**Kick-off memo: walking trainer for spinal cord injury**

Rehabilitation clinics train people with paralysed legs to walk by lifting each leg by hand, which ties up two or three therapists. They want a lower limb rehabilitation exoskeleton with powered hips and knees, supplied with two forearm crutches. We plan to build 60 a year.

**Wearers**
- 1.55 to 1.85 m tall, up to 100 kg; hip breadths from 320 to 400 mm. One set fits them all and is reset between patients.
- Strapped in from the front while seated.

**Performance**
- Each hip and knee: 40 N m rated, 82 N m peak, 180°/s.
- Hip from 15° back to 100° forward; knee from straight to 100° bent.
- The toe must not drag in the swing.
- It helps the wearer up from a chair, with crutches and a helper sharing the load.
- 48 V supply, two hours' walking on a charge.

**Safety**
- A helper walks behind, steadies the wearer with up to 400 N, and can stop the machine at once.
- On a stop or a loss of power the wearer must not sink to the floor. Two helpers must then be able to seat the wearer without power.
- To be assessed under IEC 80601-2-78.

**Size and surroundings**
- At most 27 kg with crutches.
- At most 750 mm wide without crutches, at the widest setting.
- Used indoors on level floors, and wiped down between patients. Everything padded comes off for washing without tools.

**Cost**
- Parts for one set: at most 18,000 euros at this volume.
- Tooling for the whole project: at most 15,000 euros.

Processes and suppliers are open.

# The design

**What the wearer asks of the frame**

1. **Leg lengths.** Thigh and shank are each about 0.245 of stature, so 1.55 to 1.85 m needs 380 to 455 mm. I give the thigh 370 to 490 mm and the shank 360 to 490 mm.

2. **Load cases.**
   - A step: 1.2 × 120 kg (wearer, and 20 kg of frame) × 9.81 = 1410 N on one sole.
   - The hip's peak on the thigh cuff: 82 N m / 0.268 m = 306 N.
   - Leaving a chair: half of wearer and frame, 1213 N together, about 0.2 m behind the knee, makes 607 × 0.2 = 121 N m. That is more than the 82 N m peak, so the arms and the helper must share the lift.

**Four powered joints, two sprung ankles**

3. **The ankles get no motor.** Two more drives at about 1.7 kg each would bring the machine to 28 kg, over the limit. A tension spring lifts the toe instead: 63 N × 45 mm = 2.8 N m with the ankle upright. A screw-in dog locks the ankle upright when wanted.

4. **The hips also swing outward by 12°,** so that weight can shift from foot to foot. A spring and piston return the leg: 398 N × 18 mm = 7 N m when shut. The waist bar is the inward stop.

**A drive thin enough for a doorway**

5. **Motor, reducer and brake lie in line on the joint's axis.** With 408 mm between the hip pads, 750 mm leaves 171 mm a side. A planetary gearmotor with brake for 82 N m would be about 160 mm long; with 26 mm of sensor and pad inboard it fails. A size 20 strain wave set of ratio 100 with a flat frameless motor ends about 97 mm outboard of the bracket's inner face.

6. **Torque and speed.** I assume 70% efficiency.

| | Needed at the motor | Available |
|---|---|---|
| Rated | 40 / 70 = 0.57 N m | 0.75 N m |
| Peak | 82 / 70 = 1.17 N m | 2.1 N m; 1.25 N m at the driver's 12 A |
| Speed | 30 × 100 = 3000 rpm | 3500 rpm |

7. **One crossed roller bearing, 40 × 65 × 10, carries each joint.** The hip's is the worst: the sole's middle lies 121 mm inboard of it, so a step borne by the frame alone makes 1410 × 0.121 = 171 N m. The equivalent static load is 1410 + 2 × 171 / 0.052 = 8.0 kN, against 10.6 kN.

8. **The same drive serves all four joints.** That makes at least 240 a year of each piece but the brackets, and one set of spares for the clinic.

**Holding a wearer when the power goes**

9. **Springs apply a brake on each rotor:** 1.3 N m × 100 = 130 N m at the joint, well above the drive's peak, but only 7% above the 121 N m at the chair, where the 0.2 m is assumed. A brake that needs current would let go in a power failure. A small lever under each end cap lifts the brake by hand and stays put, so two helpers can seat the wearer. All the weight on one leg bent as far as at the chair makes 1213 × 0.2 = 243 N m, and its brake slips. So the controller lifts a foot only while the other knee is bent by less than 15°, and keeps that knee so until the foot is down again. With the hip above the ankle, the longest leg's knee then stands 455 × sin 7.5° = 59 mm in front of the load. Wearer and frame, 1213 N, make 72 N m there, and the brake's 130 N m leave 48 mm for a lean backward. The walk in the model bends the standing knee by 8° at most.

10. **The stop button sits on top of the back box,** under the rear helper's hand. One contact opens the motor supply. The other turns off the bridges and the brake coils without software.

**Legs that change length but never twist**

11. **Telescoping tubes, 22 × 4 inside 28 × 2.9 mm.** Exchangeable links in 10 mm steps would need eight sizes for each link. At the longest settings the bars still lie 69 and 87 mm deep. Spring pins and dog-point screws in grooves keep hip, knee and ankle parallel.

12. **Tubes and joint brackets are 7075-T6.** The sole's middle lies 103.5 mm inboard of the thigh bar. If the frame alone bore a step, the bar would take 146 N m. At its guide groove the section modulus is about 770 mm³, so the stress is 190 MPa against a yield of about 460. 6061-T6 yields at about 276, which is too little margin for a load that returns at every step. Fatigue at the groove's edges is not in this sum, and must be worked out and tried on a bar before release.

13. **The ankle axle's flange is held to the rod by eight M4 screws.** A step makes 1410 × 65 mm = 92 N m there. With 3 kN in each screw the joint stays shut to about 160 N m.

14. **The sole is a 7 mm 7075 plate** with a thicker ledge and an upright rail along the outer side, where the ankle rod bolts on. I estimate 220 MPa in a step, still to be tested, over repeated steps too.

**Holding a body without trapping it**

15. **Waist width.** Two bent 12 mm bars slide in a channelled link, each by 50 mm and clamped by two M8 screws. This gives 308 to 408 mm between the pads.

16. **Trunk.** A 3 mm rolled aluminium shell stands on two 20 mm square uprights. A hip's peak bends an upright with 82 N m / 876 mm³ = 94 MPa at its lightening holes.

17. **Cuffs.** The thigh shells end short of the inner side, where pad and straps close round any girth. The shin cuff lifts off two dowels once two captive wing screws are undone, so the leg enters from the front.

**Power and leads**

18. **The driver boards go in the back box.** At 62 × 78 mm a board is 100 mm across its corners, too large for an 84 mm drive. One 7 mm cable runs to each joint. The knee's has a spare loop behind the waist for wider and longer settings.

19. **Battery:** 48 V × 4.6 Ah = 221 Wh, or 110 W over two hours. The four brake coils take 36 W of that.

**Making 60 sets without moulds**

- Brackets, clamps, collars, ankle supports, soles: milled.
- Motor housings, reducer and motor covers, and shafts: turned, with seats that open to the same side cut in one grip.
- Bows, waist bars, metal shells: cut flat, then bent or rolled, so radii are generous and holes lie in flats.
- Drive covers, box, crutch grips and cuffs: sintered PA12. Moulds for these shapes would use up the tooling budget.
- Shin shells and heel cups: ABS sheet bent hot.
- Soft goods: cut fabric and foam.
- Bought: motors, reducers, brakes, bearings, seals, battery, plugs, stop button, buckles, crutch tips.

**Order of assembly**

1. Into each bracket go stop pins, seal, output bearing, shims and output shaft. The reducer cover closes them in.
2. Add output bracket, reducer, motor, brake, encoder and covers.
3. Pin and clamp the tubes. Fit clamps and collars, then the lower leg, the foot and the cuffs.
4. Bolt the uprights to the waist link, and the handle to the uprights. Slide in the waist bars and hang each leg on its hinge pin.
5. Mount the box, then the trunk shell; the same four screws hold both. Add the trunk's belts and pads, and plug in the cables.

For service, a drive's hood comes off with its cable and bares the plugs.

**Check against the brief**

| Target | Verdict |
|---|---|
| Stature 1.55 to 1.85 m | Met: thigh 370 to 490, shank 360 to 490 mm |
| Wearer of 100 kg | To be tested; output bearings and ankle flanges hold by calculation, thigh bars so far only against yielding |
| Hips 320 to 400 mm | Met: 308 to 408 |
| One set for all | Missed for trunks broader than 318 mm, which need another shell |
| Seated entry from the front | To be tested |
| 40 / 82 N m, 180°/s | Speed met at 48 V, 3500 against 3000 rpm, but to be worked out for a drained pack; rated torque within the motor's 0.75 N m, but its heat under the closed plastic cover to be worked out and measured; the peak, with only 7% in hand at the driver's 12 A, to be tested |
| Hip 15° back, 100° forward | Met: 18° and 115° |
| Knee 0 to 100° | Met: 2° over to 112° |
| Toe clear in the swing | To be tested |
| Help up from a chair | Only with arms and helper sharing; to be tested |
| 48 V, two hours | Voltage met; duration to be tested |
| Helper's 400 N | Handle: 200 N × 111 mm / 377 mm³ = 59 MPa at each root; its joints to be tested |
| Stop in reach | Reach met: the button stands 310 mm above the handle; how far the joints run on until the brakes grip is to be measured |
| Holds without power | Not shown with both legs loaded as at the chair, 130 against 121 N m: the load's distance behind a tall wearer's knee and the brakes' least torque must be measured first; on one leg bent as far they slip, at 243 N m; a stop on one bent leg to be tested within the controller's limit of 15°; balance rests on crutches and helper |
| Seating without power | To be tested |
| IEC 80601-2-78 | To be tested |
| 27 kg | Likely, not yet sure: 7.2 + 2 × 8.2 + 2 × 0.5 = 24.6 kg estimated, which leaves 2.4 kg for the trunk's sides, the cable's guard and the new fastenings; to be weighed with them on |
| 750 mm wide | Met with the legs straight down: about 670 over the cables, which leaves 40 a side for the knee cable's guard |
| Wiping down | To be tested |
| Pads off without tools | Met for trunk and cuff pads and for those on the sensor covers, which all hold by hook and loop tape; missed for straps and belts with their belly pads, which are riveted on. The rivets must give way to fastenings that open by hand, tested for the straps' pull |
| 18,000 and 15,000 euros | Not costed; one common drive, unpowered ankles and no moulds serve them, but both sums stay open until suppliers have priced the parts list |

**Trade-offs, and what must still change**

- The mass is above the 21.2 kg first estimated. Without crutches the frame is 23.6 kg, not 20, so a step is nearer 1450 N, 3% up on the figures above.
- The trunk support is 318 mm wide inside its lining and does not adjust; a broader trunk needs another shell. As one set must fit all, the shell needs separate padded sides that are set outward with the waist bars, since one wide shell would strike the hip springs at the narrowest setting. Their hold under the hips' peak torque has to be tested.
- The knee cable passes outside the hip drive, where it can catch. A guard on the drive's cover must shield it there through the hip's whole swing and leave the brake's lever free, at the cost of some width. Its slack at the widest and longest settings needs a trial.
- The model below still lacks the straps' and belts' new fastenings, the trunk's separate sides and the cable's guard; all of them must be in before its release.

design.py (build123d, millimetres) builds the pieces and their assembly, and ends with product, the parts list, where each made piece names the folder of its shop programs. Its other words: bodies: what moves as one, the first standing still; joins: how the copies of a body hold; joints: a tree, each at 0 in the pose drawn; stops: copies that meet at the end of a range; couples: gears, screws, belts and cables; followers: pushed along until they touch; springs: their two ends; cables: drawn only; order: each copy with the way it comes from, and how far; show: about six seconds of the product at work; beside: lies by the product; carries: the load of its use; yearly: how many are made in a year; spec: the ratings, loads, sizes and flows of such a product; drives: what moves each axis; balances: it walks, flies, swims or balances. Part 1 of 4:

FILE: design.py
"""Powered hip and knee exoskeleton for gait training, with two forearm crutches.

Leg pieces are drawn for the left leg: x to the rear, y up, z outboard. The right leg is its mirror image.
"""

import math
from collections import defaultdict, namedtuple
from contextlib import contextmanager
from functools import cache

from build123d import *


# ---------------------------------------------------------------- Standard sizes and ways to state a feature
PITCH = {2: 0.4, 3: 0.5, 4: 0.7, 5: 0.8, 6: 1, 8: 1.25, 12: 1, 16: 1, 22: 1, 24: 1}  # fine from M12 up
CLEAR = {2: 2.4, 3: 3.4, 4: 4.5, 5: 5.5, 6: 6.6, 8: 9}
SUNK_HEAD = 2.24  # ISO 10642, in diameters
COUNTERSINK = {hole: SUNK_HEAD * d for d, hole in CLEAR.items()}
LEAD = 0.5  # lead-in of seats, spigots and shaft ends
RIVET_HOLE, TIGHT = 4.2, 0.02  # a pin's hole is reamed TIGHT under its size
REAMING, REAMER_RUN_OUT, DRILL_POINT = 0.2, 1, 0.182  # a 140 degree point's length, in diameters
X, Y, Z = Vector(1, 0, 0), Vector(0, 1, 0), Vector(0, 0, 1)
ABOVE, BELOW = (Align.CENTER, Align.CENTER, Align.MIN), (Align.CENTER, Align.CENTER, Align.MAX)

Holes = namedtuple("Holes", "kind d depth at out through", defaults=[False])  # kind: drill, sink, flat, ream or tap; out: the way the mouths face
Socket = namedtuple("Socket", "bore radius centre root floor mouth ear crown", defaults=[0, 0])  # a slit clamp along y; an ear in front, more wall outboard
Strip = namedtuple("Strip", "thickness height corner start heading steps holes", defaults=[()])  # steps: lengths and (radius, angle) of the middle line


def ring(radius, count, z, start=0):
    return [(radius * math.cos(a), radius * math.sin(a), z) for a in (math.radians(start + 360 * k / count) for k in range(count))]


def grid(x, y, z):
    return [(i * x, j * y, z) for i in (-1, 1) for j in (-1, 1)]


def swung(radius, angle, z):
    """A place at an angle from straight down, positive to the rear."""
    return radius * math.sin(math.radians(angle)), -radius * math.cos(math.radians(angle)), z


def eye(way, turn=225, slope=2.9):
    """A strap's turn round the bar of its loop and back onto itself."""
    return [(HAIRPIN, turn * way), slope, (HAIRPIN, (180 - turn) * way)]


def past_tip(radius, inset, way, then):
    """A strap's quarter turn over the tip of a shell and down onto the pad, and its straight run from there."""
    sin, cos = math.sin(math.radians(TIP_TURN)), math.cos(math.radians(TIP_TURN))
    tight = (radius - inset - radius * sin - TIP * cos) / (1 - sin)
    return [(radius, way * TIP_TURN), TIP, (tight, way * (90 - TIP_TURN)), (radius - tight) * cos - TIP * sin + then]


def level(points, z):
    return [(p[0], p[1], z) for p in points]


# ---------------------------------------------------------------- Skeleton
THIGH, THIGH_RANGE = 390, (370, 490)
SHANK, SHANK_RANGE = 395, (360, 490)  # thigh and shank both suit wearers of 1.5 to 2 m
ANKLE_HEIGHT = 95
HIP_X = 180  # to the inboard face of the hip bracket
WIDTH_RANGE = (0, 50)  # each side: 308 to 408 between the hips' pads
ABDUCTION = 12
HIP_RANGE, KNEE_RANGE, ANKLE_RANGE = (-18, 115), (-2, 112), (-30, 20)
POSE = {"left": (2, 22, 14), "right": (6, 4, -2)}
HIP_HEIGHT = THIGH * math.cos(math.radians(POSE["right"][0])) + SHANK * math.cos(math.radians(POSE["right"][2])) + ANKLE_HEIGHT

# ---------------------------------------------------------------- Drive, the same at hips and knees; z = 0 is the fixed bracket's inboard face
DRIVE_R, BRACKET_T = 42, 19
RATIO, RATED, PEAK, SPEED = 100, 40, 82, 180  # N m and degrees a second at the joint
OUT_SEAL, OUT_SEAL_Z, OUT_LIP_D = (45, 55, 4), 1, 50
OUT_BEARING, OUT_BEARING_Z = (40, 65, 10), 5.5  # crossed rollers
OUT_SHIM, OUT_SHIMS = 0.3, {"Outer": (56, 64.8), "Inner": (40.1, 46)}  # chosen for each bearing in steps of 0.02
OUT_BEARING_TOP = OUT_BEARING_Z + OUT_BEARING[2] + OUT_SHIM - 0.04  # spigot and shoulder nip both rings by this much before their flanges close
CUP_Z, CUP_BOSS, CUP_BOSS_T, CUP_BORE, CUP_R = 18.5, 32, 4.3, 16, 25.2  # strain wave set, size 20
SPLINE_D, SPLINE_W, SPLINE_Z = 70, 7.5, CUP_Z + 21.3
WAVE_BORE, WAVE_HUB, WAVE_TOP = 9, 20.9, SPLINE_Z + 12.2
CLAMP_RING_T, SHIM_T = 2.5, 0.15  # a friction shim under the cup lifts the grip of its screws from 60 to 250 N m
GEAR_TOP, GEAR_BORE = 44, 55
O_RING, O_GROOVE = (70, 1), (72.8, 0.8)  # motor side
BRACKET_O_RING, BRACKET_O_GROOVE, O_LEAD = (65, 1), (67.8, 0.8), 0.3
FLOOR_Z, FLOOR_TOP, MOTOR_TOP = 52.5, 55, 68
HOUSING_WAIST_R, HOUSING_WAIST_Z = 37, (48, 61)  # the motor's housing is turned thin between its flanges
STATOR_D, STATOR_BORE, STACK, STACK_Z, END_TURNS, COIL_ROOM = 70, 51, 10, 61, 5, 68  # frameless motor 70 x 10
STATOR_SEAT = STATOR_D + 0.05
ROTOR_BORE, ROTOR_D, ROTOR_TOP = 40, 49.8, STACK_Z + STACK + 2
ROTOR_SEAL, ROTOR_BEARING, ROTOR_BEARING_Z = (12, 19, 3), (12, 21, 5), 56  # 6801
FRONT_BOSS_R, SPIGOT_D, SPIGOT_L = 14, 73, 2  # the spigot centres the motor's cover, and with it the rear bearing
# Springs apply the brake: 1.3 N m at the motor holds 130 N m at the joint, 1.6 times the drive's peak and under the 147 that the reducer bears for a moment
BRAKE, BRAKE_Z, BRAKE_SHAFT, BRAKE_FLATS, BRAKE_DISC_R = (20, 56, 14.5), 78, 10, 9, 23
# Its hand release needs no current: pushed to either side, the lever under the end cap lifts the armature and stays in a detent
RELEASE_Z, RELEASE_SWING, RELEASE_RING, RELEASE_BOSS = BRAKE_Z + 3, 15, (60, 2.5), (5, 33)  # ring: diameter, width; boss: diameter, reach
LEVER_THREAD, LEVER_STEM, LEVER_KNOB, LEVER_SLOT = (3, 3.5), (4, 6), (8, 7), (25, 5)  # diameter and length of each; the slot's length and width
FLANGE_TOP, BELL_R, BELL_ROOF, BELL_TOP = 72, 36, 84, 88.5
TURRET_R, TURRET_BORE, TURRET_ROOF, TURRET_TOP = 29.8, BRAKE[1] + 0.4, BRAKE_Z + BRAKE[2], 95  # the brake's housing is the middle of the drive's end
REAR_BEARING, END_SHIM = (8, 16, 5), (13, 15.8, 0.5)  # 688; the shim is chosen for 0.02 to 0.05 of end play, and takes the wave generator's thrust
REAR_BEARING_Z, REAR_BOSS_R = TURRET_ROOF - END_SHIM[2] - REAR_BEARING[2], BRAKE[0] / 2 - 0.02
LEAD_NOTCH, LEAD_NOTCH_Y = 12, TURRET_R + 0.5  # way out for the leads of motor and brake
KEY, KEY_Z, KEYWAY_DEPTH = (8, 3, 3), 46, 1.8  # DIN 6885
KEYWAY = (KEY[0], KEY[1] - TIGHT)
MAGNET = (6, 2.5)  # magnetised across its diameter, and set in metal that is not magnetic
PILOT_D, PILOT_L = 20, 3
OUTPUT_Z, OUTPUT_R, NECK_FILLET = (-13, -1), 43, 6
STOP_R, STOP_PIN, STOP_OUT, STOP_LAG = 37.5, (6, 24), 10, 27  # the pins run in a blind groove of the output bracket, out of a finger's reach
GROOVE_W, GROOVE_FLOOR = STOP_PIN[0] + 1, -STOP_OUT - 0.5
GROOVES = [(STOP_R, STOP_LAG + math.degrees((GROOVE_W - STOP_PIN[0]) / 2 / STOP_R)), (STOP_R - 6, 50)]  # radius, and ends from straight down; the inner one lightens
HIP_STOPS = [swung(STOP_R, -HIP_RANGE[0] + STOP_LAG, 0), swung(STOP_R, -HIP_RANGE[1] - STOP_LAG, 0)]
KNEE_STOPS = [swung(STOP_R, KNEE_RANGE[0] - STOP_LAG, 0), swung(STOP_R, KNEE_RANGE[1] + STOP_LAG, 0)]
HEAD_SINK = 4.5  # M4 heads lie below the brackets' faces
BRACKET_SCREWS = ring(37, 6, HEAD_SINK, 90)
OUTPUT_CIRCLE = ring(16, 8, OUTPUT_Z[0] + HEAD_SINK, 0)
OUTPUT_DOWELS, OUTPUT_SCREWS = OUTPUT_CIRCLE[::4], OUTPUT_CIRCLE[1:4] + OUTPUT_CIRCLE[5:]
DOWEL = (4, 12)
CUP_TURN = 22.5
CUP_SCREWS = ring(12, 8, CUP_Z + CUP_BOSS_T + CLAMP_RING_T, CUP_TURN)
SPLINE_SCREWS = ring(31, 12, SPLINE_Z + SPLINE_W)
MOTOR_SCREWS, BRAKE_SCREWS = ring(39, 6, FLANGE_TOP), ring(22, 3, TURRET_TOP, 90)
BOARD_T, BOARD_CORNER = 1.6, 2
ENCODER_BOARD, ENCODER_SCREWS = (36, 22), [(-14.5, 0, 0), (14.5, 0, 0)]
ENCODER_Z, ENCODER_LID_Z, ENCODER_RIM, ENCODER_FLOOR, ENCODER_PAD_T = -16, -23, OUTPUT_Z[0] - 1, -21.5, 3
ENCODER_LID, ENCODER_ARM, ENCODER_FOOT, ENCODER_WELL = (42, 28), 32, (OUTPUT_R + 1, 54), 22
ENCODER_FOOT_SCREWS, ENCODER_DOWELS, ENCODER_DOWEL = [(k * 8, 49, -6) for k in (-1, 1)], [(k * 13, 47, 0) for k in (-1, 1)], (3, 10)
ENCODER_WAY, ENCODER_LEAD_Y = 7.5, 48  # the lead's plug passes this way
COVER_R, COVER_Z, COVER_WALL, SHOULDER_Z, CAP_R, CAP_Z = 45, 24, 2.3, 76.5, 38.5, 93
HUMP = [(22, 48, 32, 86), (61, 38, 33, 73)]  # height above the axis, width, from and to along the axis
HUMP_TOP, GROMMET_Z = HUMP[1][0], 61
RELIEF_HOLE, RELIEF_HEAD, RELIEF_TAIL = (12.7, 11.4), (15.7, 6.6), 9.9  # the cable's strain relief bushing
CAP_SINK, CAP_SCREW_R, CAP_POCKET = 2.5, 33, 6.4
CAP_SCREWS = ring(CAP_SCREW_R, 4, CAP_Z - CAP_SINK, 45)
TERMINAL, TERMINAL_SEAT, TERMINAL_Z, TERMINAL_SCREW_X, TERMINAL_SINK = (30, 8, 12), 40.5, 37, 7.5, 4.5  # on a flat of the reducer cover
TERMINAL_TOP, TERMINAL_FLAT_Z = TERMINAL_SEAT + TERMINAL[1], TERMINAL_Z - TERMINAL[2] / 2 - 1
TERMINAL_SCREWS = [(k * TERMINAL_SCREW_X, TERMINAL_TOP - TERMINAL_SINK, TERMINAL_Z) for k in (-1, 1)]
HOOD_SEAT, HOOD_SEAM, POST_R, TUNNEL, TUNNEL_WALL = 48, 0.2, 3.5, (34, TERMINAL_TOP + 0.8), 2  # the hood slides on over block and posts
HOOD_SCREWS, HOOD_POSTS = [[(k * 13, y, GROMMET_Z) for k in (-1, 1)] for y in (HUMP_TOP, HOOD_SEAT)]

# ---------------------------------------------------------------- Thigh and shank
TUBE_D, TUBE_WALL, BAR_D, BAR_WALL = 28, 2.9, 22, 4
TUBE_Z = sum(OUTPUT_Z) / 2
OUTPUT_SOCKET = Socket(TUBE_D + 0.05, 17, TUBE_Z, -48, -52, -86)
KNEE_SOCKET = Socket(BAR_D + 0.05, 15, 15, 52, 56, 92)
ANKLE_SOCKET = Socket(BAR_D + 0.05, 14, 0, 25, 27, 58, ear=24)
LUG, PINCH_OFF, PINCH_SEAT, PINCH_HEAD, SLIT, SAW_D = 13, 5.5, 7, 9.5, 1.5, 50
CROSS_PIN, CROSS_PINS, CROSS_PIN_IN = 5, (28, 32), 8  # a spring pin through each socket keeps the axes of hip, knee and ankle parallel
THIGH_TUBE, THIGH_BAR, SHANK_TUBE, SHANK_BAR = 205, 246, 230, 268  # at the longest setting the bars still lie 69 and 87 deep in their tubes
COLLAR_HALF = 18  # one half grips the tube, the other the bar
COLLAR = Socket(OUTPUT_SOCKET.bore, 17, 0, -COLLAR_HALF, -COLLAR_HALF, COLLAR_HALF, crown=3)
COLLAR_BORE = BAR_D + 0.1
GUIDE_Y, GUIDE_DOG, GUIDE_SLOT, GUIDE_DEPTH = COLLAR_HALF / 2, 4, 4.1, 2.5  # a dog-point screw through collar and tube keys the bar and ends its travel
GUIDE_SCREW_L, GUIDE_HOLE, TUBE_GROOVE = 12, 6.1, 1.5  # the same screw keys each cuff clamp to a groove in the tube
CLAMP, CLAMP_CORNER, CLAMP_HOLE_X, CLAMP_HOLE_Y, CLAMP_SINK = (58, 28, 36), 4, 21, 8.5, 28
SLING_CLAMP_Y, THIGH_CLAMP_Y, SHIN_CLAMP_Y = -125, -217, -101

# ---------------------------------------------------------------- Cuffs, in plan: x inboard from the tube, y to the rear
SHELL_T, PAD_T, STRAP_T, BOW_T, THIGH_BOW_T, SLING_T = 3, 8, 2, 5, 8, 6
BOW_X, BOW_THREAD = CLAMP[2] / 2 + BOW_T / 2, 4
HAIRPIN, EYE_L, LAP = 3, 6.3, STRAP_T + 0.2  # the lap has hook and loop in it
TIP, TIP_TURN = 8, 45  # the shells end short of the inner side, where pad and strap alone close round a limb of any girth
THIGH_SHELL_Y, THIGH_STRAP_Y, SHIN_Y, SLING_Y, SLING_TILT = -253, -268, -93, -168, 12
THIGH_BACK, THIGH_RIVETS, BOW_RIVETS = Vector(111, 15), (8, 25), (-2, 11)  # the middle of the inner curve; along the back; down the bow
THIGH_BOW = Strip(THIGH_BOW_T, 36, 5, (THIGH_BACK.X, 70), 180, [47, (42, 90), CLAMP[0] - 1],
                  [(0, along, up, RIVET_HOLE) for along in THIGH_RIVETS for up in BOW_RIVETS]
                  + [(2, CLAMP[0] / 2 - 1 + x, y, BOW_THREAD) for x, y, _ in grid(CLAMP_HOLE_X, CLAMP_HOLE_Y, 0)])
THIGH_BOW_RIGHT = THIGH_BOW._replace(holes=[(k, along, -up, d) for k, along, up, d in THIGH_BOW.holes])
BOW_UP, STRAP_UP, STRAP_RIVET = THIGH_SHELL_Y - THIGH_CLAMP_Y, THIGH_SHELL_Y - THIGH_STRAP_Y, 17
# The thigh's shell carries the straps below the bow, and so is metal: 310 N bends it with 71 MPa, 87 at the rivets
THIGH_TIP = THIGH_BACK + Vector(TIP, 49.5).rotate(Axis.Z, -TIP_TURN)
THIGH_SHELL = Strip(SHELL_T, 94, TIP - 1, (THIGH_TIP.X, THIGH_TIP.Y), 180 - TIP_TURN, [TIP, (49.5, TIP_TURN), 33, (49.5, 90), 25],
                    [(2, along, BOW_UP + up, RIVET_HOLE) for along in THIGH_RIVETS for up in BOW_RIVETS]
                    + [(2, along, STRAP_UP + way * STRAP_RIVET, RIVET_HOLE) for along in THIGH_RIVETS[::-1] for way in (-1, 1)])
THIGH_SHELL_RIGHT = THIGH_SHELL._replace(holes=[(k, along, -up, d) for k, along, up, d in THIGH_SHELL.holes])
THIGH_PAD = Strip(PAD_T, 100, 14, (155, -24), 90, [39, (44, 90), 33, (44, 90), 29])
THIGH_STRAP_H, THIGH_FRONT, LOOP_X, LOOP_HALF = 65, -79, 83, 9
OUTER_STRAP = Strip(STRAP_T, THIGH_STRAP_H, 3, (93.5, 67), 180, [66, (50, 90), 46, (50, 90), LOOP_X - LOOP_HALF - 27.5, *eye(-1), 28],
                    [(0, 7.5, k * STRAP_RIVET, RIVET_HOLE) for k in (-1, 1)])
INNER_STRAP = Strip(STRAP_T, THIGH_STRAP_H, 3, (95.5, 67), 0, [15.5, *past_tip(52, 3, -1, 44), (50, -90), 18, *eye(1), 18 - EYE_L, (50 + LAP, 60), 14],
                    [(0, 7.5, k * STRAP_RIVET, RIVET_HOLE) for k in (-1, 1)])
LOOP_PAD_T, LOOP_PAD_SEAM = 3, 10  # the pad is sewn to the outer strap's end, and lies under the loop and the inner strap
LOOP_PAD_IN = (STRAP_T + LOOP_PAD_T) / 2
LOOP_PAD = Strip(LOOP_PAD_T, 80, 6, (LOOP_X - LOOP_HALF - LOOP_PAD_SEAM, THIGH_FRONT + LOOP_PAD_IN), 0,
                 [LOOP_PAD_SEAM + 2 * LOOP_HALF + 18, (50 - LOOP_PAD_IN, 50), (20, 15), 7])
SHIN_RIVETS, SHIN_DOWEL_X, SHIN_PINCH_X, CLINCH_HOLE, NUT_ROOM = (-13, 13), 15, -22, 6.4, 9.5
WING_X, WING_Y, WING_SCREW_L = 18, SHIN_Y - SHIN_CLAMP_Y, 45
WING_WASHER, RETAINER, RETAINER_ROOM = (5.3, 11, 1.2), (5, 9, 1), 10  # a nylon ring, drawn at the size of the thread that it grips, keeps each wing screw in the clamp
SHIN_PAD = Strip(PAD_T, 150, 18, (32, 8), -90, [32, (36, 90), 28, (36, 90), 32])
SHIN_SHELL = Strip(SHELL_T, 124, TIP - 1, (26.5, 0), -90, [24, (41.5, 90), 28, (41.5, TIP_TURN), TIP],
                   [(2, 14, k, RIVET_HOLE) for k in SHIN_RIVETS] + [(0, WING_X, 0, NUT_ROOM)])
# The strap's ends lap by 170 round a calf of 350, with hook and loop all along; round one of 470 they still lap by 50
SHIN_STRAP = Strip(STRAP_T, 70, 8, (137.5, -24), 90,
                   [32.5, (39.5, 90), 26, (48, 90), 24, (44, 90), 28, *past_tip(44, 0, 1, 32.5), (42, 90), 26, (50.5, 45), 10],
                   [(6, 14, k, RIVET_HOLE) for k in SHIN_RIVETS] + [(4, WING_X, 0, NUT_ROOM)])
# The shin cuff lifts off two dowels when its two wing screws are undone, so that the wearer gets in from the front; the clamp stays set by its own screw.
# One wing screw stands before the tube and one behind it: 300 N on the cuff, either way, pulls one of them with 450 N. Bow and clamp have holes for both legs.
SHIN_BOW = Strip(BOW_T, 54, 6, (BOW_X, CLAMP[0] / 2), -90, [CLAMP[0], (42.5, 90), 33, (47.5, 25), 12],
                 [(0, CLAMP[0] / 2 + k * WING_X, 0, CLINCH_HOLE) for k in (-1, 1)]
                 + [(0, CLAMP[0] / 2 + x, y, DOWEL[0] + 0.1) for x, y, _ in grid(SHIN_DOWEL_X, WING_Y, 0)]
                 + [(2, 19, k, RIVET_HOLE) for k in SHIN_RIVETS])
HANGER_T, SLING_SCREW = 10, 12
SLING_X = -(CLAMP[2] / 2 + HANGER_T + SLING_T / 2)
SLING = Strip(SLING_T, 60, 10, (14, -61), 180, [-SLING_X - 10, (24, -90), 75, (61, -90), 60, (57, -30), 14],
              [(2, 37 + k * SLING_SCREW, 0, CLEAR[5]) for k in (-1, 1)])
SLING_WINDOW = (52, 30)  # in the flat behind the thigh, which bears little
SLING_COVER = Strip(6, 70, 12, (17, -67), 180, [-SLING_X - 7, (30, -90), 75, (67, -90), 60, (63, -30), 17])
SLING_PAD = Strip(PAD_T, 70, 12, (SLING_X + 63, 92), 0, [58, (50, -30), 17])
HANGER_CLIP = (27, -150)

# ---------------------------------------------------------------- Ankle and foot, about the ankle's axis
EYE_R, EYE_Z, ANKLE_BUSH = 24, (-9, ANKLE_SOCKET.radius), (20, 23, 11.5, 30)  # 1000 N on the sole presses each bush with 27 MPa
BUSH_FLANGE, AXLE_BORE = (ANKLE_BUSH[1] - ANKLE_BUSH[0]) / 2, 14
# The axle's flange is screwed to the rod: 3 kN in each screw keeps it shut up to 160 N m, and a step of 1410 N on the sole's middle makes 92
AXLE_FLANGE, AXLE_SCREWS = (46, 4), ring(17.5, 8, 0, 22.5)
AXLE_WASHER, CIRCLIP, CIRCLIP_LUG = (20.1, 28, 2), (19, 1.2, 2.6), (4, 3.6, 2)  # groove, thickness, width; lug, gap, plier hole
TAIL_HALF, LOCK_R, ANKLE_STOP_R, ANKLE_PIN = 11, 33, 34, (10, 20)
TAIL_END = -LOCK_R - TAIL_HALF
ANKLE_LAG = math.degrees(math.asin((TAIL_HALF + ANKLE_PIN[0] / 2) / ANKLE_STOP_R))
ROD_T, ROD_FRONT, ROD_REAR, ROD_BOTTOM, ROD_FOOT = 12, (-68, -23), (38, -18), -69, (-78, 27)
ROD_FACE = EYE_Z[0] - BUSH_FLANGE
ANKLE_STOPS = [swung(ANKLE_STOP_R, ANKLE_RANGE[0] - ANKLE_LAG, ROD_T / 2), swung(ANKLE_STOP_R, ANKLE_RANGE[1] + ANKLE_LAG, ROD_T / 2)]
ROD_SCREWS = [(14 - 26 * k, -57.5, ROD_T / 2) for k in range(4)]
# Screwed home, the lock cap's dog enters the rod and locks the ankle upright: 162 N m shears it with 63 MPa
LOCK_THREAD, LOCK_THREAD_L, LOCK_DOG, LOCK_IN, LOCK_TRAVEL, LOCK_HEAD, LOCK_BLADE = 12, 14, 10, 7, 8, (22, 10), 7
LOCK_SCREW, LOCK_TIP = (5, 6), (2.4, 1.2, 1.1)  # the nylon tip: diameter, and its length outside and inside the screw
# With the lock open a spring lifts the toe: 2.8 N m with the ankle upright, against 1.9 of sole, shoe and foot
EAR_T, EAR_R, ANCHOR_NECK, ANCHOR_THREAD = 7, 7, 4, (5, 6)
EAR_FACE = ANKLE_SOCKET.radius - EAR_T
ANCHOR_REACH = (EAR_FACE - ROD_FACE) / 2  # the two anchors face each other, from the ear and from the rod
TOP_ANCHOR, FOOT_ANCHOR = Vector(EAR_R - ANKLE_SOCKET.radius - ANKLE_SOCKET.ear, 44), Vector(-60, -30)
TOE_SPRING_D, TOE_SPRING_WIRE, TOE_SPRING_FREE, TOE_SPRING_COILS = 16, 2, 66, 18
# A step of 1410 N, 1.2 times wearer and frame, makes 220 MPa at most in the sole with the load on the toe, 200 on the heel; 7075-T6 yields at 460
TREAD_T, SOLE_T, TOE_T, RAIL_T, HEEL_TAB_T, TAB_ROOT = 5, 7, 4, 8, 4, 6
SOLE_W, HEEL, TOE, SOLE_CORNER = 108, 65, -210, 39  # the sole lies flat: x to the rear, y inboard of its middle line
RAIL_Y = -SOLE_W / 2 - ROD_T - 5  # the rail's inner face, which the ankle rod is screwed to
SOLE_MID = ROD_FACE + RAIL_Y
# The rail stands on a thick ledge beside the shoe, which runs out into the plate toward the toe
RAIL_TOP, RAIL_HEAD, RAIL_FOOT, RAIL_BLEND = 43, (-76, 26), (-130, 42), 16
LEDGE_T, LEDGE_Y, LEDGE_CORNER, HEEL_BLEND = 14, RAIL_Y + 10, 20, 9
HEEL_FLAT, HEEL_TAB_X = 22, 82
TOE_X, TOE_ANGLE = -165, 12
FOOT_STRAP_W, INSTEP_X, TOE_STRAP_X, FOOT_RIVET = 38, -62, -132, 30
INSTEP_RISE, TOE_RISE = 94, 64
HEEL_RIVETS, HEEL_CUP_Z = (-13, 0), 37

# ---------------------------------------------------------------- Waist and abduction hinge
HINGE_Y, HINGE_Z, HINGE_PIN, KNUCKLE, KNUCKLE_R = 100, 8.5, 8, 44, 7.5
KNUCKLE_TOP, KNUCKLE_RELIEF, KNUCKLE_CHAMFER = HINGE_Y + KNUCKLE_R, 88, 3
SHELF_W, SHELF_Y, SHELF_Z = 32, 97, 33  # the lever that lifts the piston
HIP_POCKET, HIP_POCKET_R = (28, 24, 68, 9), 7  # width, height, centre, depth
BUSH = (HINGE_PIN, 10, 9.5, 15)
BLOCK_L, BLOCK_Y, EAR_Z, FORK = 70, (79, 124), 20, KNUCKLE + 2.2
BRIDGE_Y = HINGE_Y + KNUCKLE_R * math.cos(math.radians(ABDUCTION)) + (SHELF_Z - HINGE_Z) * math.sin(math.radians(ABDUCTION))
CYLINDER_Z, CYLINDER_BOSS, CYLINDER_D, CYLINDER_BORE, CYLINDER_THREAD, CYLINDER_TOP, CAP_THREAD = 26.5, 15.5, 25, 20, 24, 38, 22
PISTON_L, SPRING_D, SPRING_WIRE, SPRING_FITTED, SPRING_FREE, SPRING_COILS = 13.5, 19, 3.5, 35, 40, 5  # 7 N m shut, 13 at full swing
BLOCK_SCREWS = [(x, HINGE_Y + y, 0) for x in (-29, 29) for y in (-14, 14)]
WAIST_T, WAIST_H, WAIST_BEND, WAIST_BACK, WAIST_FRONT, WAIST_END = 12, 50, 54, 152, -38, 3
WAIST_SCREW_X, WAIST_SLOT, WAIST_CLIP = (68, 98), CLEAR[8], (86, 6)
WAIST_WINDOW = (42, 22)  # between the hinge block's screws
LINK_CORNER, LINK_WEB, LINK_CHANNEL = 4, 12, WAIST_H + 0.4
LINK = (230, 66, LINK_WEB + WAIST_T + 0.3)
KEEPER, KEEPER_WINDOW, KEEPER_X, KEEPER_SCREWS = (64, 70, 5), (48, 18), sum(WAIST_SCREW_X) / 2, grid(24, 29, 0)  # keeps a slackened bar from twisting
LINK_FRONT = WAIST_BACK - LINK_WEB
UPRIGHT, UPRIGHT_X, UPRIGHT_Z = 20, 75, (38, 296)  # heights from the hip axis
LINK_SCREW_Y, LINK_SINK, HANDLE_Z, HANDLE_D, HANDLE_LEG = 16, 4, 52, 16, 36  # no screw head stands out toward the wearer

# ---------------------------------------------------------------- Trunk support, in plan
TRUNK_Z, TRUNK_H, TRUNK_HALF, TRUNK_T, TRUNK_PAD_T, LINING_T, TRUNK_R = 237, 196, 174, 3, 10, 2, 86  # the hips' peak torque bends the shell with 150 MPa
TRUNK_BACK = LINK_FRONT - UPRIGHT
TRUNK_SCREW_Y, BELT_Z, BAND_Z, BELLY_Z = 45, 184, 285, 179
BELT_RIVETS = [(along, up) for along in (18, 42) for up in (-24, 24)]  # from the shell's front edge
TRUNK_FLAT, TRUNK_SIDE = 2 * (TRUNK_HALF - TRUNK_R), 60
TRUNK_EDGE = TRUNK_BACK - TRUNK_R - TRUNK_SIDE
TRUNK_SHELL = Strip(TRUNK_T, TRUNK_H, 24, (TRUNK_HALF - TRUNK_T / 2, TRUNK_EDGE), 90,
                    [TRUNK_SIDE, (TRUNK_R - TRUNK_T / 2, 90), TRUNK_FLAT, (TRUNK_R - TRUNK_T / 2, 90), TRUNK_SIDE],
                    [(2, TRUNK_FLAT / 2 + x, y, CLEAR[5]) for x, y, _ in grid(UPRIGHT_X, TRUNK_SCREW_Y, 0)]
                    + [(k, along, z - TRUNK_Z + up, RIVET_HOLE) for z in (BELT_Z, BAND_Z) for along, up in BELT_RIVETS
                       for k, along in ((0, along), (4, TRUNK_SIDE - along))])
TRUNK_WINDOW, TRUNK_WINDOWS = (116, 44), (-174, -120, -60, 0, 60)  # between the uprights; the lowest two spare the sacrum
# Shell, pad and lining reach down behind the pelvis, past the uprights' ends; the soft ones stand out over the shell's edge
SHELL_APRON, PAD_APRON, APRON_CORNER = (170, 108, 10), (TRUNK_FLAT, 120, 0), 12  # width, drop, and the radius of a relief at the root
TRUNK_PAD_R = TRUNK_R - TRUNK_T - TRUNK_PAD_T / 2
TRUNK_PAD = Strip(TRUNK_PAD_T, TRUNK_H, 24, (TRUNK_FLAT / 2 + TRUNK_PAD_R, TRUNK_EDGE), 90,
                  [TRUNK_SIDE, (TRUNK_PAD_R, 90), TRUNK_FLAT, (TRUNK_PAD_R, 90), TRUNK_SIDE],
                  [(k, along, up, 17) for k, along, up, _ in TRUNK_SHELL.holes[:4]])  # the screw heads lie sunk, clear of the wearer's back
LINING_R = TRUNK_PAD_R - (TRUNK_PAD_T + LINING_T) / 2
TRUNK_LINING = Strip(LINING_T, TRUNK_H, 24, (TRUNK_FLAT / 2 + LINING_R, TRUNK_EDGE), 90, [TRUNK_SIDE, (LINING_R, 90), TRUNK_FLAT, (LINING_R, 90), TRUNK_SIDE])
TAPE, TAPE_LAP = (230, 80, 1), STRAP_T + 2  # a lap of 45 holds 360 N, so the chest band lets out by 185, and draws in until it is straight
BELT_START = 28
BELT_HOLES = [(0, BELT_START - TRUNK_EDGE - along, up, RIVET_HOLE) for along, up in BELT_RIVETS]
BAND_T, BAND_H, BAND_FRONT, BAND_KINK, BAND_R, BAND_SLANT = 5, 95, -114, 20, 40, 15
BAND_X, TAIL_FRONT = TRUNK_HALF + BAND_T / 2, BAND_FRONT + BAND_T + 2 * TAPE[2]


def chest_band(way, front, end):
    """From its rivets on one side of the shell, round the chest, to a place across the front."""
    sin, cos = math.sin(math.radians(BAND_SLANT)), math.cos(math.radians(BAND_SLANT))
    slope = (TRUNK_EDGE - front - BAND_KINK * sin - BAND_R * (1 - sin)) / cos
    corner = BAND_X - BAND_KINK * (1 - cos) - slope * sin - BAND_R * cos
    return Strip(BAND_T, BAND_H, 10, (-way * BAND_X, BELT_START), -90,
                 [BELT_START - TRUNK_EDGE, (BAND_KINK, way * BAND_SLANT), slope, (BAND_R, way * (90 - BAND_SLANT)), corner + way * end], BELT_HOLES)


UPPER_BAND, BAND_TAIL = chest_band(1, BAND_FRONT, 124), chest_band(-1, TAIL_FRONT, -118)
BELT_T, BELT_R, BELT_FRONT, BELT_END, BELLY_T, TONGUE_T = 4, 100, -130, 60, 5, 3
BELT_X = TRUNK_HALF + BELT_T / 2
BELT_FLAT = BELT_X - BELT_R
BELT = Strip(BELT_T, 88, 10, (BELT_X, BELT_START), -90, [BELT_START - BELT_FRONT - BELT_R, (BELT_R, -90), BELT_FLAT - BELT_END], BELT_HOLES)
BELLY_R, BELLY_TURN, BELLY_TAIL = BELT_R + (BELT_T + BELLY_T) / 2, 30, 16
BELLY_FRONT = BELT_FRONT - (BELT_T + BELLY_T) / 2
TAB_FRONT, TAB_R, TAB_TURN, TAB_H, BUCKLE_HALF = BELLY_FRONT - (BELLY_T + STRAP_T) / 2, BELLY_R + (BELLY_T + STRAP_T) / 2, 25, 84, 20

# ---------------------------------------------------------------- Electrical box, about the middle of its plate: y up, z to the rear
BOX, BOX_CORNER, BOX_WALL, BOX_PLATE_T, LID_H, LID_IN = (280, TRUNK_H, 75), 14, 3, 3, 11, 9
BOX_SCREWS = grid(130, 88, 0)
LID_HOLE, LID_SINK_D = 5, 8.8  # wide round the M4 screws, for the scatter of two printed pieces
BATTERY, BATTERY_PAD_T, MAT_T = (132, 76, 72), 12, 3
BATTERY_Y = -BOX[1] / 2 + BOX_WALL + BATTERY[1] / 2
STANDOFF = 10  # the boards stand 4.2 over the tips of the box's screws; leads are clipped to 1.5, which leaves 2.7 of air, and an unclipped one 1.7
BOARD_Z = STANDOFF - BOX_PLATE_T
MAIN_BOARD, MAIN_AT, MAIN_SCREWS = (130, 100), (0, 41), grid(60, 45, 0)
DRIVER_BOARD, DRIVER_AT, DRIVER_SCREWS = (62, 78), grid(103, 40, 0), grid(26.5, 34.5, 0)
MAIN_PLUGS = {"battery": (0, -42), "stop": (-14, 44), "button": (14, 44), "rail": [(-56, -8), (-56, -28), (56, -8), (56, -28)],
              "bus": [(-58, 31.5), (-58, 14.5), (58, 31.5), (58, 14.5)]}
DRIVER_PLUGS = {"rail": (-12, -33), "motor": (9, -33), "bus": (-12, 34), "sensors": (9, 34)}
SOCKET_X, SOCKET_Y, SOCKET_Z, SOCKET_D = 111, -64, 52, 17  # the hips' sockets are under the box, the knees' in its sides
SOCKET_KEYS = {"Leg": (90, 210), "Knee": (90, 170)}  # a hip's plug doesn't enter a knee's socket
STOP_X, BUTTON_X, BUTTON_Z, CHARGE_AT, PANEL_HOLE = 0, 45, 50, (-42, 14), 16.2  # the buttons are on top, under the helper's hand and clear of a chair's back
BEAM, BEAM_Z = 10, (32, 68)  # under the top wall, to bear a slap on the stop button
RIB_T, RIB_X, RIB_Y = 3, (16, 68), (-12, 40, 72)  # under the lid, to bear a chair's back
VENT, VENT_PITCH, VENT_COUNT, VENT_X = (44, 3), 9, 11, 95
CABLE_D, CLIP_REACH, CLIP_RISE, CLIP_T = 7, 11.5, 4.7, 2.4
HEAT_PAD, HEAT_PAD_Y, STOP_TRAVEL, PLUG_OUTLET = (44, 20, BOARD_Z + 1), -12, 4.2, (32, 27)

# ---------------------------------------------------------------- Crutch, about the grip's root: z up the shaft
CRUTCH_D, CRUTCH_WALL, LEG_D, LEG_WALL, CRUTCH_L = 22, 1.3, 19, 1.5, 975
CRUTCH_END, CRUTCH_BEND_Z, CRUTCH_BEND_R, CRUTCH_BEND, FOREARM = -440, 20, 90, 20, 155
CRUTCH_HOLES, CRUTCH_HOLE = [-380 + 25 * k for k in range(9)], 6.3
LEG_TOP, FERRULE, FERRULE_FLOOR = CRUTCH_HOLES[0] + 20, (42, 27, 52), 15
GRIP = [(-8, 26, 44, -6), (-24, 29, 36, -1), (-50, 34, 34, 1), (-85, 36, 35, 3), (-112, 32, 33, 4), (-124, 36, 38, 4)]  # along y: width, height, rise
GRIP_SLEEVE, GRIP_RIVET, SLEEVE_D, SLEEVE_GRIP, REFLECTOR = (-58, 18), -46, 31, 28, (22, 3)
ARM_CUFF, ARM_CUFF_GAP, ARM_CUFF_RIVET = (86, 3.5, 44), 24, -18
CRUTCH_POSE = {"left": ((510, -400), 11, 15, -15), "right": ((425, -285), 9, 9, 0)}  # tip, lean inward, lean back, turn

# ---------------------------------------------------------------- Turned outlines: radius, height, chamfer
REDUCER_COVER = [(GEAR_BORE / 2, OUT_BEARING_TOP, 0.3), (OUT_BEARING[1] / 2 - 0.01, OUT_BEARING_TOP, LEAD), (OUT_BEARING[1] / 2 - 0.01, BRACKET_T),
                 (DRIVE_R, BRACKET_T, LEAD),
                 (DRIVE_R, GEAR_TOP, LEAD), (O_GROOVE[0] / 2, GEAR_TOP), (O_GROOVE[0] / 2, GEAR_TOP - O_GROOVE[1]),
                 (SPLINE_D / 2 + 0.01, GEAR_TOP - O_GROOVE[1], 0.3),
                 (SPLINE_D / 2 + 0.01, SPLINE_Z), (GEAR_BORE / 2, SPLINE_Z, LEAD)]
MOTOR_HOUSING = [(SPLINE_D / 2 + 0.01, GEAR_TOP, 0.3), (DRIVE_R, GEAR_TOP, LEAD), (DRIVE_R, MOTOR_TOP, LEAD), (SPIGOT_D / 2, MOTOR_TOP, 0.3),
                 (SPIGOT_D / 2, MOTOR_TOP - SPIGOT_L - 0.3), (STATOR_SEAT / 2, MOTOR_TOP - SPIGOT_L - 0.3, LEAD), (STATOR_SEAT / 2, STACK_Z),
                 (ROTOR_BEARING[1] / 2, STACK_Z, LEAD), (ROTOR_BEARING[1] / 2, ROTOR_BEARING_Z), (ROTOR_SEAL[1] / 2, ROTOR_BEARING_Z, 0.3),
                 (ROTOR_SEAL[1] / 2, FLOOR_Z), (SPLINE_D / 2 + 0.01, FLOOR_Z)]
STATOR_ROOM, REAR_SEAT = STATOR_D + 0.4, REAR_BEARING[1] - 0.01
MOTOR_COVER = [(STATOR_ROOM / 2, MOTOR_TOP - SPIGOT_L, 0.3), (SPIGOT_D / 2 - 0.03, MOTOR_TOP - SPIGOT_L, 0.3), (SPIGOT_D / 2 - 0.03, MOTOR_TOP),
               (DRIVE_R, MOTOR_TOP, LEAD), (DRIVE_R, FLANGE_TOP, 0.3), (BELL_R, FLANGE_TOP), (BELL_R, BELL_TOP, 1), (TURRET_R, BELL_TOP),
               (TURRET_R, TURRET_TOP, 1.5), (0, TURRET_TOP), (0, TURRET_ROOF + 0.5), (END_SHIM[0] / 2, TURRET_ROOF + 0.5), (END_SHIM[0] / 2, TURRET_ROOF),
               (REAR_SEAT / 2, TURRET_ROOF), (REAR_SEAT / 2, REAR_BEARING_Z, 0.3), (TURRET_BORE / 2, REAR_BEARING_Z), (TURRET_BORE / 2, BELL_ROOF, LEAD),
               (COIL_ROOM / 2, BELL_ROOF), (COIL_ROOM / 2, STACK_Z + STACK + 0.1), (STATOR_ROOM / 2, STACK_Z + STACK + 0.1)]
OUTPUT_SHAFT = [(0, OUT_BEARING_Z - PILOT_L), (PILOT_D / 2 - 0.01, OUT_BEARING_Z - PILOT_L, LEAD), (PILOT_D / 2 - 0.01, OUT_BEARING_Z),
                (OUT_BEARING[0] / 2, OUT_BEARING_Z, LEAD),
                (OUT_BEARING[0] / 2, OUT_BEARING_TOP), (23, OUT_BEARING_TOP, 0.3), (23, CUP_Z - 1, 0.3), (CUP_BOSS / 2, CUP_Z - 1),
                (CUP_BOSS / 2, CUP_Z - SHIM_T, 0.3), (CUP_BORE / 2 - 0.01, CUP_Z - SHIM_T),
                (CUP_BORE / 2 - 0.01, CUP_Z + 3.5, LEAD), (0, CUP_Z + 3.5)]
SHAFT_END, FRONT_SHOULDER, JOURNAL_R = SPLINE_Z + 0.2, ROTOR_BEARING_Z + ROTOR_BEARING[2], ROTOR_BEARING[0] / 2 + 0.005
SHAFT_TOP, REAR_JOURNAL_R = REAR_BEARING_Z + REAR_BEARING[2], REAR_BEARING[0] / 2 - 0.005
ROTOR_SHAFT = [(0, SHAFT_END), (WAVE_BORE / 2 - 0.005, SHAFT_END, LEAD), (WAVE_BORE / 2 - 0.005, WAVE_TOP), (JOURNAL_R, WAVE_TOP, LEAD),
               (JOURNAL_R, FRONT_SHOULDER),
               (7.2, FRONT_SHOULDER), (7.2, FRONT_SHOULDER + 1), (ROTOR_BORE / 2 - 0.015, FRONT_SHOULDER + 1, LEAD), (ROTOR_BORE / 2 - 0.015, ROTOR_TOP),
               (21.5, ROTOR_TOP), (21.5, ROTOR_TOP + 1),
               (BRAKE_SHAFT / 2 - 0.02, ROTOR_TOP + 1), (BRAKE_SHAFT / 2 - 0.02, REAR_BEARING_Z, 0.3), (REAR_JOURNAL_R, REAR_BEARING_Z),
               (REAR_JOURNAL_R, SHAFT_TOP, LEAD), (0, SHAFT_TOP)]
CYLINDER_NOSE, CAP_DEPTH, CAP_HEAD, RELIEF = 10, 6, 3, (0.75, 2)  # a thread's relief: depth, width
SPRING_CYLINDER = [(CYLINDER_BORE / 2, -CYLINDER_NOSE, 0.3), (CYLINDER_THREAD / 2, -CYLINDER_NOSE, 0.7), (CYLINDER_THREAD / 2, -RELIEF[1]),
                   (CYLINDER_THREAD / 2 - RELIEF[0], -RELIEF[1]),
                   (CYLINDER_THREAD / 2 - RELIEF[0], 0), (CYLINDER_D / 2, 0, 0.3), (CYLINDER_D / 2, CYLINDER_TOP, LEAD), (CYLINDER_BORE / 2, CYLINDER_TOP)]
SPRING_CAP = [(0, -CAP_DEPTH), (CAP_THREAD / 2, -CAP_DEPTH, 0.7), (CAP_THREAD / 2, -RELIEF[1]), (CAP_THREAD / 2 - RELIEF[0], -RELIEF[1]),
              (CAP_THREAD / 2 - RELIEF[0], 0), (CYLINDER_D / 2, 0, 0.3), (CYLINDER_D / 2, CAP_HEAD, 1), (0, CAP_HEAD)]
PISTON = [(0, 0), (4, 0, 2), (4, 4.5), (CYLINDER_BORE / 2 - 0.03, 4.5, LEAD), (CYLINDER_BORE / 2 - 0.03, PISTON_L, LEAD), (0, PISTON_L)]
AXLE_R, WASHER_Z = ANKLE_BUSH[0] / 2 - 0.02, EYE_Z[1] + BUSH_FLANGE + 0.1
CIRCLIP_GROOVE = (WASHER_Z + AXLE_WASHER[2], WASHER_Z + AXLE_WASHER[2] + CIRCLIP[1] + 0.1)
AXLE_HEAD, AXLE_END = ROD_FACE - ROD_T - AXLE_FLANGE[1], CIRCLIP_GROOVE[1] + 2.1
ANKLE_AXLE = [(AXLE_BORE / 2, AXLE_HEAD), (AXLE_FLANGE[0] / 2, AXLE_HEAD, LEAD), (AXLE_FLANGE[0] / 2, ROD_FACE - ROD_T),
              (ANKLE_BUSH[0] / 2 + 0.015, ROD_FACE - ROD_T),
              (ANKLE_BUSH[0] / 2 + 0.015, ROD_FACE - 1), (AXLE_R, ROD_FACE), (AXLE_R, CIRCLIP_GROOVE[0]), (CIRCLIP[0] / 2, CIRCLIP_GROOVE[0]),
              (CIRCLIP[0] / 2, CIRCLIP_GROOVE[1]), (AXLE_R, CIRCLIP_GROOVE[1]), (AXLE_R, AXLE_END, LEAD), (AXLE_BORE / 2, AXLE_END)]
DOG_END = ROD_FACE - LOCK_IN - EYE_Z[1]
LOCK_CAP = [(0, DOG_END), (LOCK_DOG / 2 - 0.025, DOG_END, 1), (LOCK_DOG / 2 - 0.025, -LOCK_THREAD_L), (LOCK_THREAD / 2, -LOCK_THREAD_L, 0.7),
            (LOCK_THREAD / 2, -RELIEF[1]), (LOCK_THREAD / 2 - RELIEF[0], -RELIEF[1]), (LOCK_THREAD / 2 - RELIEF[0], 0), (LOCK_HEAD[0] / 2, 0, LEAD),
            (LOCK_HEAD[0] / 2, LOCK_HEAD[1], 1), (0, LOCK_HEAD[1])]


# ---------------------------------------------------------------- Holes of the machined pieces
def pinch_screws(socket):
    """Where the heads of a socket's two pinch screws bear."""
    middle = (socket.floor + socket.mouth) / 2 + (math.copysign(2, socket.mouth) if socket.floor != socket.root else 0)
    apart = 7 if socket.floor != socket.root else COLLAR_HALF / 2
    return [(socket.bore / 2 + PINCH_OFF, middle + k * apart, socket.centre + PINCH_SEAT) for k in (-1, 1)]


def pinch_holes(socket):
    seats, top = pinch_screws(socket), socket.radius + socket.crown
    return [Holes("flat", PINCH_HEAD, top - PINCH_SEAT, level(seats, socket.centre + top), Z),
            Holes("drill", CLEAR[5], PINCH_SEAT, seats, Z),
            Holes("tap", 5, socket.radius, level(seats, socket.centre), Z, True)]


def cross_pin_y(socket):
    return socket.floor + math.copysign(CROSS_PIN_IN, socket.mouth)


def socket_holes(socket):
    return pinch_holes(socket) + [Holes("drill", CROSS_PIN, 2 * socket.radius, [(0, cross_pin_y(socket), socket.centre + socket.radius)], Z, True)]


def tube_holes(length):
    """For the cross pin and the guide screw; through both walls, so that a tube serves the left and the right."""
    return [Holes("drill", d, TUBE_D, [(TUBE_D / 2, 0, z)], X, True) for d, z in ((CROSS_PIN, CROSS_PIN_IN), (GUIDE_HOLE, length - GUIDE_Y))]


def stop_holes(places):
    """Seats for the stop pins, each with a vent through which its pin is driven out."""
    return [Holes("ream", STOP_PIN[0] - TIGHT, STOP_PIN[1] - STOP_OUT, places, -Z), Holes("drill", 3, BRACKET_T, level(places, BRACKET_T), Z, True)]


def saw_stop(socket):
    """Where the middle of the slit's round end lies."""
    return socket.bore / 2 - 1.5 + SAW_D / 2, socket.floor + math.copysign(14, socket.mouth), socket.centre


FIXED_BRACKET_HOLES = [Holes("drill", CLEAR[4], BRACKET_T, level(BRACKET_SCREWS, BRACKET_T), Z, True),
                       Holes("flat", 7.5, HEAD_SINK, level(BRACKET_SCREWS, 0), -Z),
                       Holes("tap", 3, 8, level(ENCODER_FOOT_SCREWS, 0), -Z), Holes("drill", ENCODER_WAY, BRACKET_T, [(0, ENCODER_LEAD_Y, 0)], -Z, True),
                       Holes("ream", ENCODER_DOWEL[0] - TIGHT, ENCODER_DOWEL[1] / 2, ENCODER_DOWELS, -Z)]
HIP_BRACKET_HOLES = FIXED_BRACKET_HOLES + stop_holes([(k * x, y, z) for x, y, z in HIP_STOPS for k in (-1, 1)])  # pinned for the left or the right
HIP_BRACKET_HOLES += [Holes("ream", BUSH[1], KNUCKLE, [(KNUCKLE / 2, HINGE_Y, HINGE_Z)], X, True)]
KNEE_BRACKET_HOLES = FIXED_BRACKET_HOLES + stop_holes(KNEE_STOPS) + socket_holes(KNEE_SOCKET)
OUTPUT_T = OUT_BEARING_Z - OUTPUT_Z[0]
OUTPUT_BRACKET_HOLES = [Holes("drill", CLEAR[4], OUTPUT_T, level(OUTPUT_SCREWS, OUT_BEARING_Z), Z, True),
                        Holes("ream", DOWEL[0] + 0.02, OUTPUT_T, level(OUTPUT_DOWELS, OUT_BEARING_Z), Z, True),
                        Holes("flat", 7.5, HEAD_SINK, level(OUTPUT_SCREWS, OUTPUT_Z[0]), -Z),
                        Holes("flat", MAGNET[0] + 0.1, MAGNET[1], [(0, 0, OUTPUT_Z[0])], -Z)] + socket_holes(OUTPUT_SOCKET)
ENCODER_POCKETS = [((ENCODER_BOARD[0] + 0.15, ENCODER_BOARD[1] + 0.15), BOARD_CORNER, 0, ENCODER_Z - BOARD_T),  # size, corner, middle and floor: the board,
                   ((ENCODER_WELL, ENCODER_BOARD[1] - 2), 3, 0, ENCODER_FLOOR),  # its plug,
                   ((ENCODER_WAY, ENCODER_LEAD_Y + ENCODER_WAY / 2), 3, (ENCODER_LEAD_Y + ENCODER_WAY / 2) / 2, ENCODER_FLOOR)]  # and its lead

ENCODER_COVER_HOLES = [Holes("tap", 2, ENCODER_Z - BOARD_T - ENCODER_LID_Z, level(ENCODER_SCREWS, ENCODER_Z - BOARD_T), Z, True),
                       Holes("ream", ENCODER_DOWEL[0] + 0.02, ENCODER_DOWEL[1] / 2 + 1, ENCODER_DOWELS, Z),
                       Holes("drill", CLEAR[3], -ENCODER_FOOT_SCREWS[0][2], level(ENCODER_FOOT_SCREWS, 0), Z, True),
                       Holes("flat", 6.4, ENCODER_FOOT_SCREWS[0][2] - ENCODER_LID_Z, level(ENCODER_FOOT_SCREWS, ENCODER_LID_Z), -Z)]
REDUCER_COVER_HOLES = [Holes("tap", 4, 12, level(BRACKET_SCREWS, BRACKET_T), -Z), Holes("tap", 3, 8, level(SPLINE_SCREWS, SPLINE_Z), Z),
                       Holes("tap", 3, 8.5, level(MOTOR_SCREWS, GEAR_TOP), Z),
                       Holes("drill", 6, 13, [at for k, at in enumerate(ring(37.5, 30, BRACKET_T, 90)) if k % 5], -Z),  # they lighten the ring
                       Holes("tap", 3, 5.5, [(x, TERMINAL_SEAT, z) for x, _, z in TERMINAL_SCREWS], Y)]
MOTOR_HOUSING_HOLES = [Holes("drill", CLEAR[3], MOTOR_TOP - GEAR_TOP, level(MOTOR_SCREWS, MOTOR_TOP), Z, True)]
MOTOR_COVER_HOLES = [Holes("drill", CLEAR[3], FLANGE_TOP - MOTOR_TOP, level(MOTOR_SCREWS, MOTOR_TOP), -Z, True),
                     Holes("tap", 3, BELL_TOP - BELL_ROOF, level(CAP_SCREWS, BELL_TOP), Z, True),
                     Holes("drill", CLEAR[3], TURRET_TOP - TURRET_ROOF, BRAKE_SCREWS, Z, True)]
OUTPUT_SHAFT_HOLES = [Holes("tap", 4, 7.2, level(OUTPUT_SCREWS, OUT_BEARING_Z), -Z),
                      Holes("ream", DOWEL[0] - TIGHT, 7, level(OUTPUT_DOWELS, OUT_BEARING_Z), -Z), Holes("tap", 3, 6.5, level(CUP_SCREWS, CUP_Z - SHIM_T), Z),
                      Holes("flat", 14, 14, [(0, 0, OUT_BEARING_Z - PILOT_L)], -Z)]
ROTOR_SHAFT_HOLES = [Holes("tap", 3, 8, [(0, 0, SHAFT_END)], -Z), Holes("drill", 10, ROTOR_TOP - FRONT_SHOULDER, ring(13.5, 6, ROTOR_TOP + 1), Z, True)]
BAR_HOLES = [Holes("drill", CROSS_PIN, BAR_D, [(0, BAR_D / 2, CROSS_PIN_IN)], Y, True)]
COLLAR_HOLES = pinch_holes(COLLAR) + [Holes("tap", 6, COLLAR.radius + COLLAR.crown - COLLAR.bore / 2 + 0.5, [(0, GUIDE_Y, COLLAR.radius + COLLAR.crown)], Z, True)]
CLAMP_BOW_HOLES = grid(CLAMP_HOLE_X, CLAMP_HOLE_Y, CLAMP[2] / 2)
CLAMP_PINCH, SHIN_DOWELS, SHIN_DOWEL_IN = (-CLAMP_HOLE_X, 0, CLAMP[2] / 2), [(k * SHIN_DOWEL_X, 0, -CLAMP[2] / 2) for k in (-1, 1)], 7
CLAMP_GUIDE = Holes("tap", 6, (CLAMP[0] - TUBE_D) / 2 + 0.5, [(CLAMP[0] / 2, 0, 0)], X, True)
# The heads of these four screws lie beyond the slit, so that they don't hinder the pinch screw; the sling's clamp has that screw on its other face, away from the thigh
CUFF_CLAMP_HOLES, SLING_CLAMP_HOLES = [[Holes("drill", CLEAR[5], CLAMP[2] / 2, level([CLAMP_PINCH], way * CLAMP[2] / 2), Z * way),
                                        Holes("tap", 5, CLAMP[2] / 2, level([CLAMP_PINCH], 0), Z * way, True),
                                        Holes("drill", CLEAR[4], CLAMP[2], CLAMP_BOW_HOLES, Z, True), Holes("flat", 7.5, CLAMP_SINK, CLAMP_BOW_HOLES, Z), CLAMP_GUIDE]
                                       for way in (1, -1)]
SHIN_PINCH, WING_HOLES = [(SHIN_PINCH_X, 0, PINCH_SEAT)], grid(WING_X, WING_Y, CLAMP[2] / 2)
SHIN_CLAMP_HOLES = [Holes("flat", PINCH_HEAD, CLAMP[2] / 2 - PINCH_SEAT, level(SHIN_PINCH, CLAMP[2] / 2), Z), Holes("drill", CLEAR[5], PINCH_SEAT, SHIN_PINCH, Z),
                    Holes("tap", 5, CLAMP[2] / 2, level(SHIN_PINCH, 0), Z, True),
                    Holes("drill", CLEAR[5], CLAMP[2], WING_HOLES, Z, True), Holes("flat", NUT_ROOM, RETAINER_ROOM, level(WING_HOLES, -CLAMP[2] / 2), -Z),
                    Holes("ream", DOWEL[0] - TIGHT, SHIN_DOWEL_IN, SHIN_DOWELS, -Z), CLAMP_GUIDE]
HANGER_SCREWS = [(x, SLING_CLAMP_Y + y, HANGER_T / 2) for x, y, _ in CLAMP_BOW_HOLES]
SLING_SCREWS = [(k * SLING_SCREW * math.cos(math.radians(SLING_TILT)), SLING_Y - k * SLING_SCREW * math.sin(math.radians(SLING_TILT)), HANGER_T / 2)
                for k in (-1, 1)]
HANGER_HOLES = [Holes("tap", BOW_THREAD, HANGER_T, HANGER_SCREWS, Z, True), Holes("tap", 5, HANGER_T, SLING_SCREWS, Z, True),
                Holes("tap", 4, HANGER_T, [(*HANGER_CLIP, HANGER_T / 2)], Z, True),
                Holes("drill", 9, HANGER_T, [(CLAMP_PINCH[0], SLING_CLAMP_Y, HANGER_T / 2)], Z, True)]
ANKLE_ROD_HOLES = [Holes("ream", ANKLE_BUSH[0], ROD_T, [(0, 0, ROD_T / 2)], Z, True), Holes("ream", ANKLE_PIN[0] - TIGHT, ROD_T, ANKLE_STOPS, Z, True),
                   Holes("tap", 8, ROD_T, ROD_SCREWS, Z, True), Holes("drill", LOCK_DOG + 0.1, ROD_T, [(0, -LOCK_R, ROD_T / 2)], Z, True),
                   Holes("tap", ANCHOR_THREAD[0], ROD_T, [FOOT_ANCHOR + Z * (ROD_T / 2)], Z, True), Holes("tap", 4, ROD_T, level(AXLE_SCREWS, ROD_T / 2), Z, True)]
AXLE_HOLES = [Holes("sink", CLEAR[4], AXLE_FLANGE[1], level(AXLE_SCREWS, AXLE_HEAD), -Z, True)]
LOCK_AT = (0, -LOCK_R, EYE_Z[1])
LOCK_SCREW_AT = (0, -LOCK_R - LOCK_THREAD / 2, EYE_Z[1] - 4)
ANKLE_SUPPORT_HOLES = socket_holes(ANKLE_SOCKET) + [
    Holes("tap", LOCK_THREAD, LOCK_THREAD_L + 1, [LOCK_AT], Z), Holes("ream", LOCK_DOG, EYE_Z[1] - EYE_Z[0], [LOCK_AT], Z, True),
    Holes("tap", LOCK_SCREW[0], TAIL_HALF - LOCK_THREAD / 2 + 1, [(0, TAIL_END, LOCK_SCREW_AT[2])], -Y, True),
    Holes("tap", ANCHOR_THREAD[0], EAR_T, [TOP_ANCHOR + Z * ANKLE_SOCKET.radius], Z, True)]
SPRING_CAP_HOLES = [Holes("flat", 3, 4, ring(7, 2, CAP_HEAD), Z)]  # for a pin spanner
CYLINDER_HOLES = [Holes("tap", CAP_THREAD, CAP_DEPTH + 2, [(0, 0, CYLINDER_TOP)], Z)]
BLOCK_HOLES = [Holes("tap", CYLINDER_THREAD, BLOCK_Y[1] - BRIDGE_Y, [(0, BLOCK_Y[1], CYLINDER_Z)], Y, True), Holes("tap", 6, 14.5, BLOCK_SCREWS, -Z),
               Holes("ream", HINGE_PIN + 0.01, BLOCK_L, [(BLOCK_L / 2, HINGE_Y, HINGE_Z)], X, True)]
LINK_CLAMP_SCREWS = [(k * x, 0, LINK_WEB) for k in (-1, 1) for x in WAIST_SCREW_X]
LINK_SCREWS = grid(UPRIGHT_X, LINK_SCREW_Y, LINK_WEB)
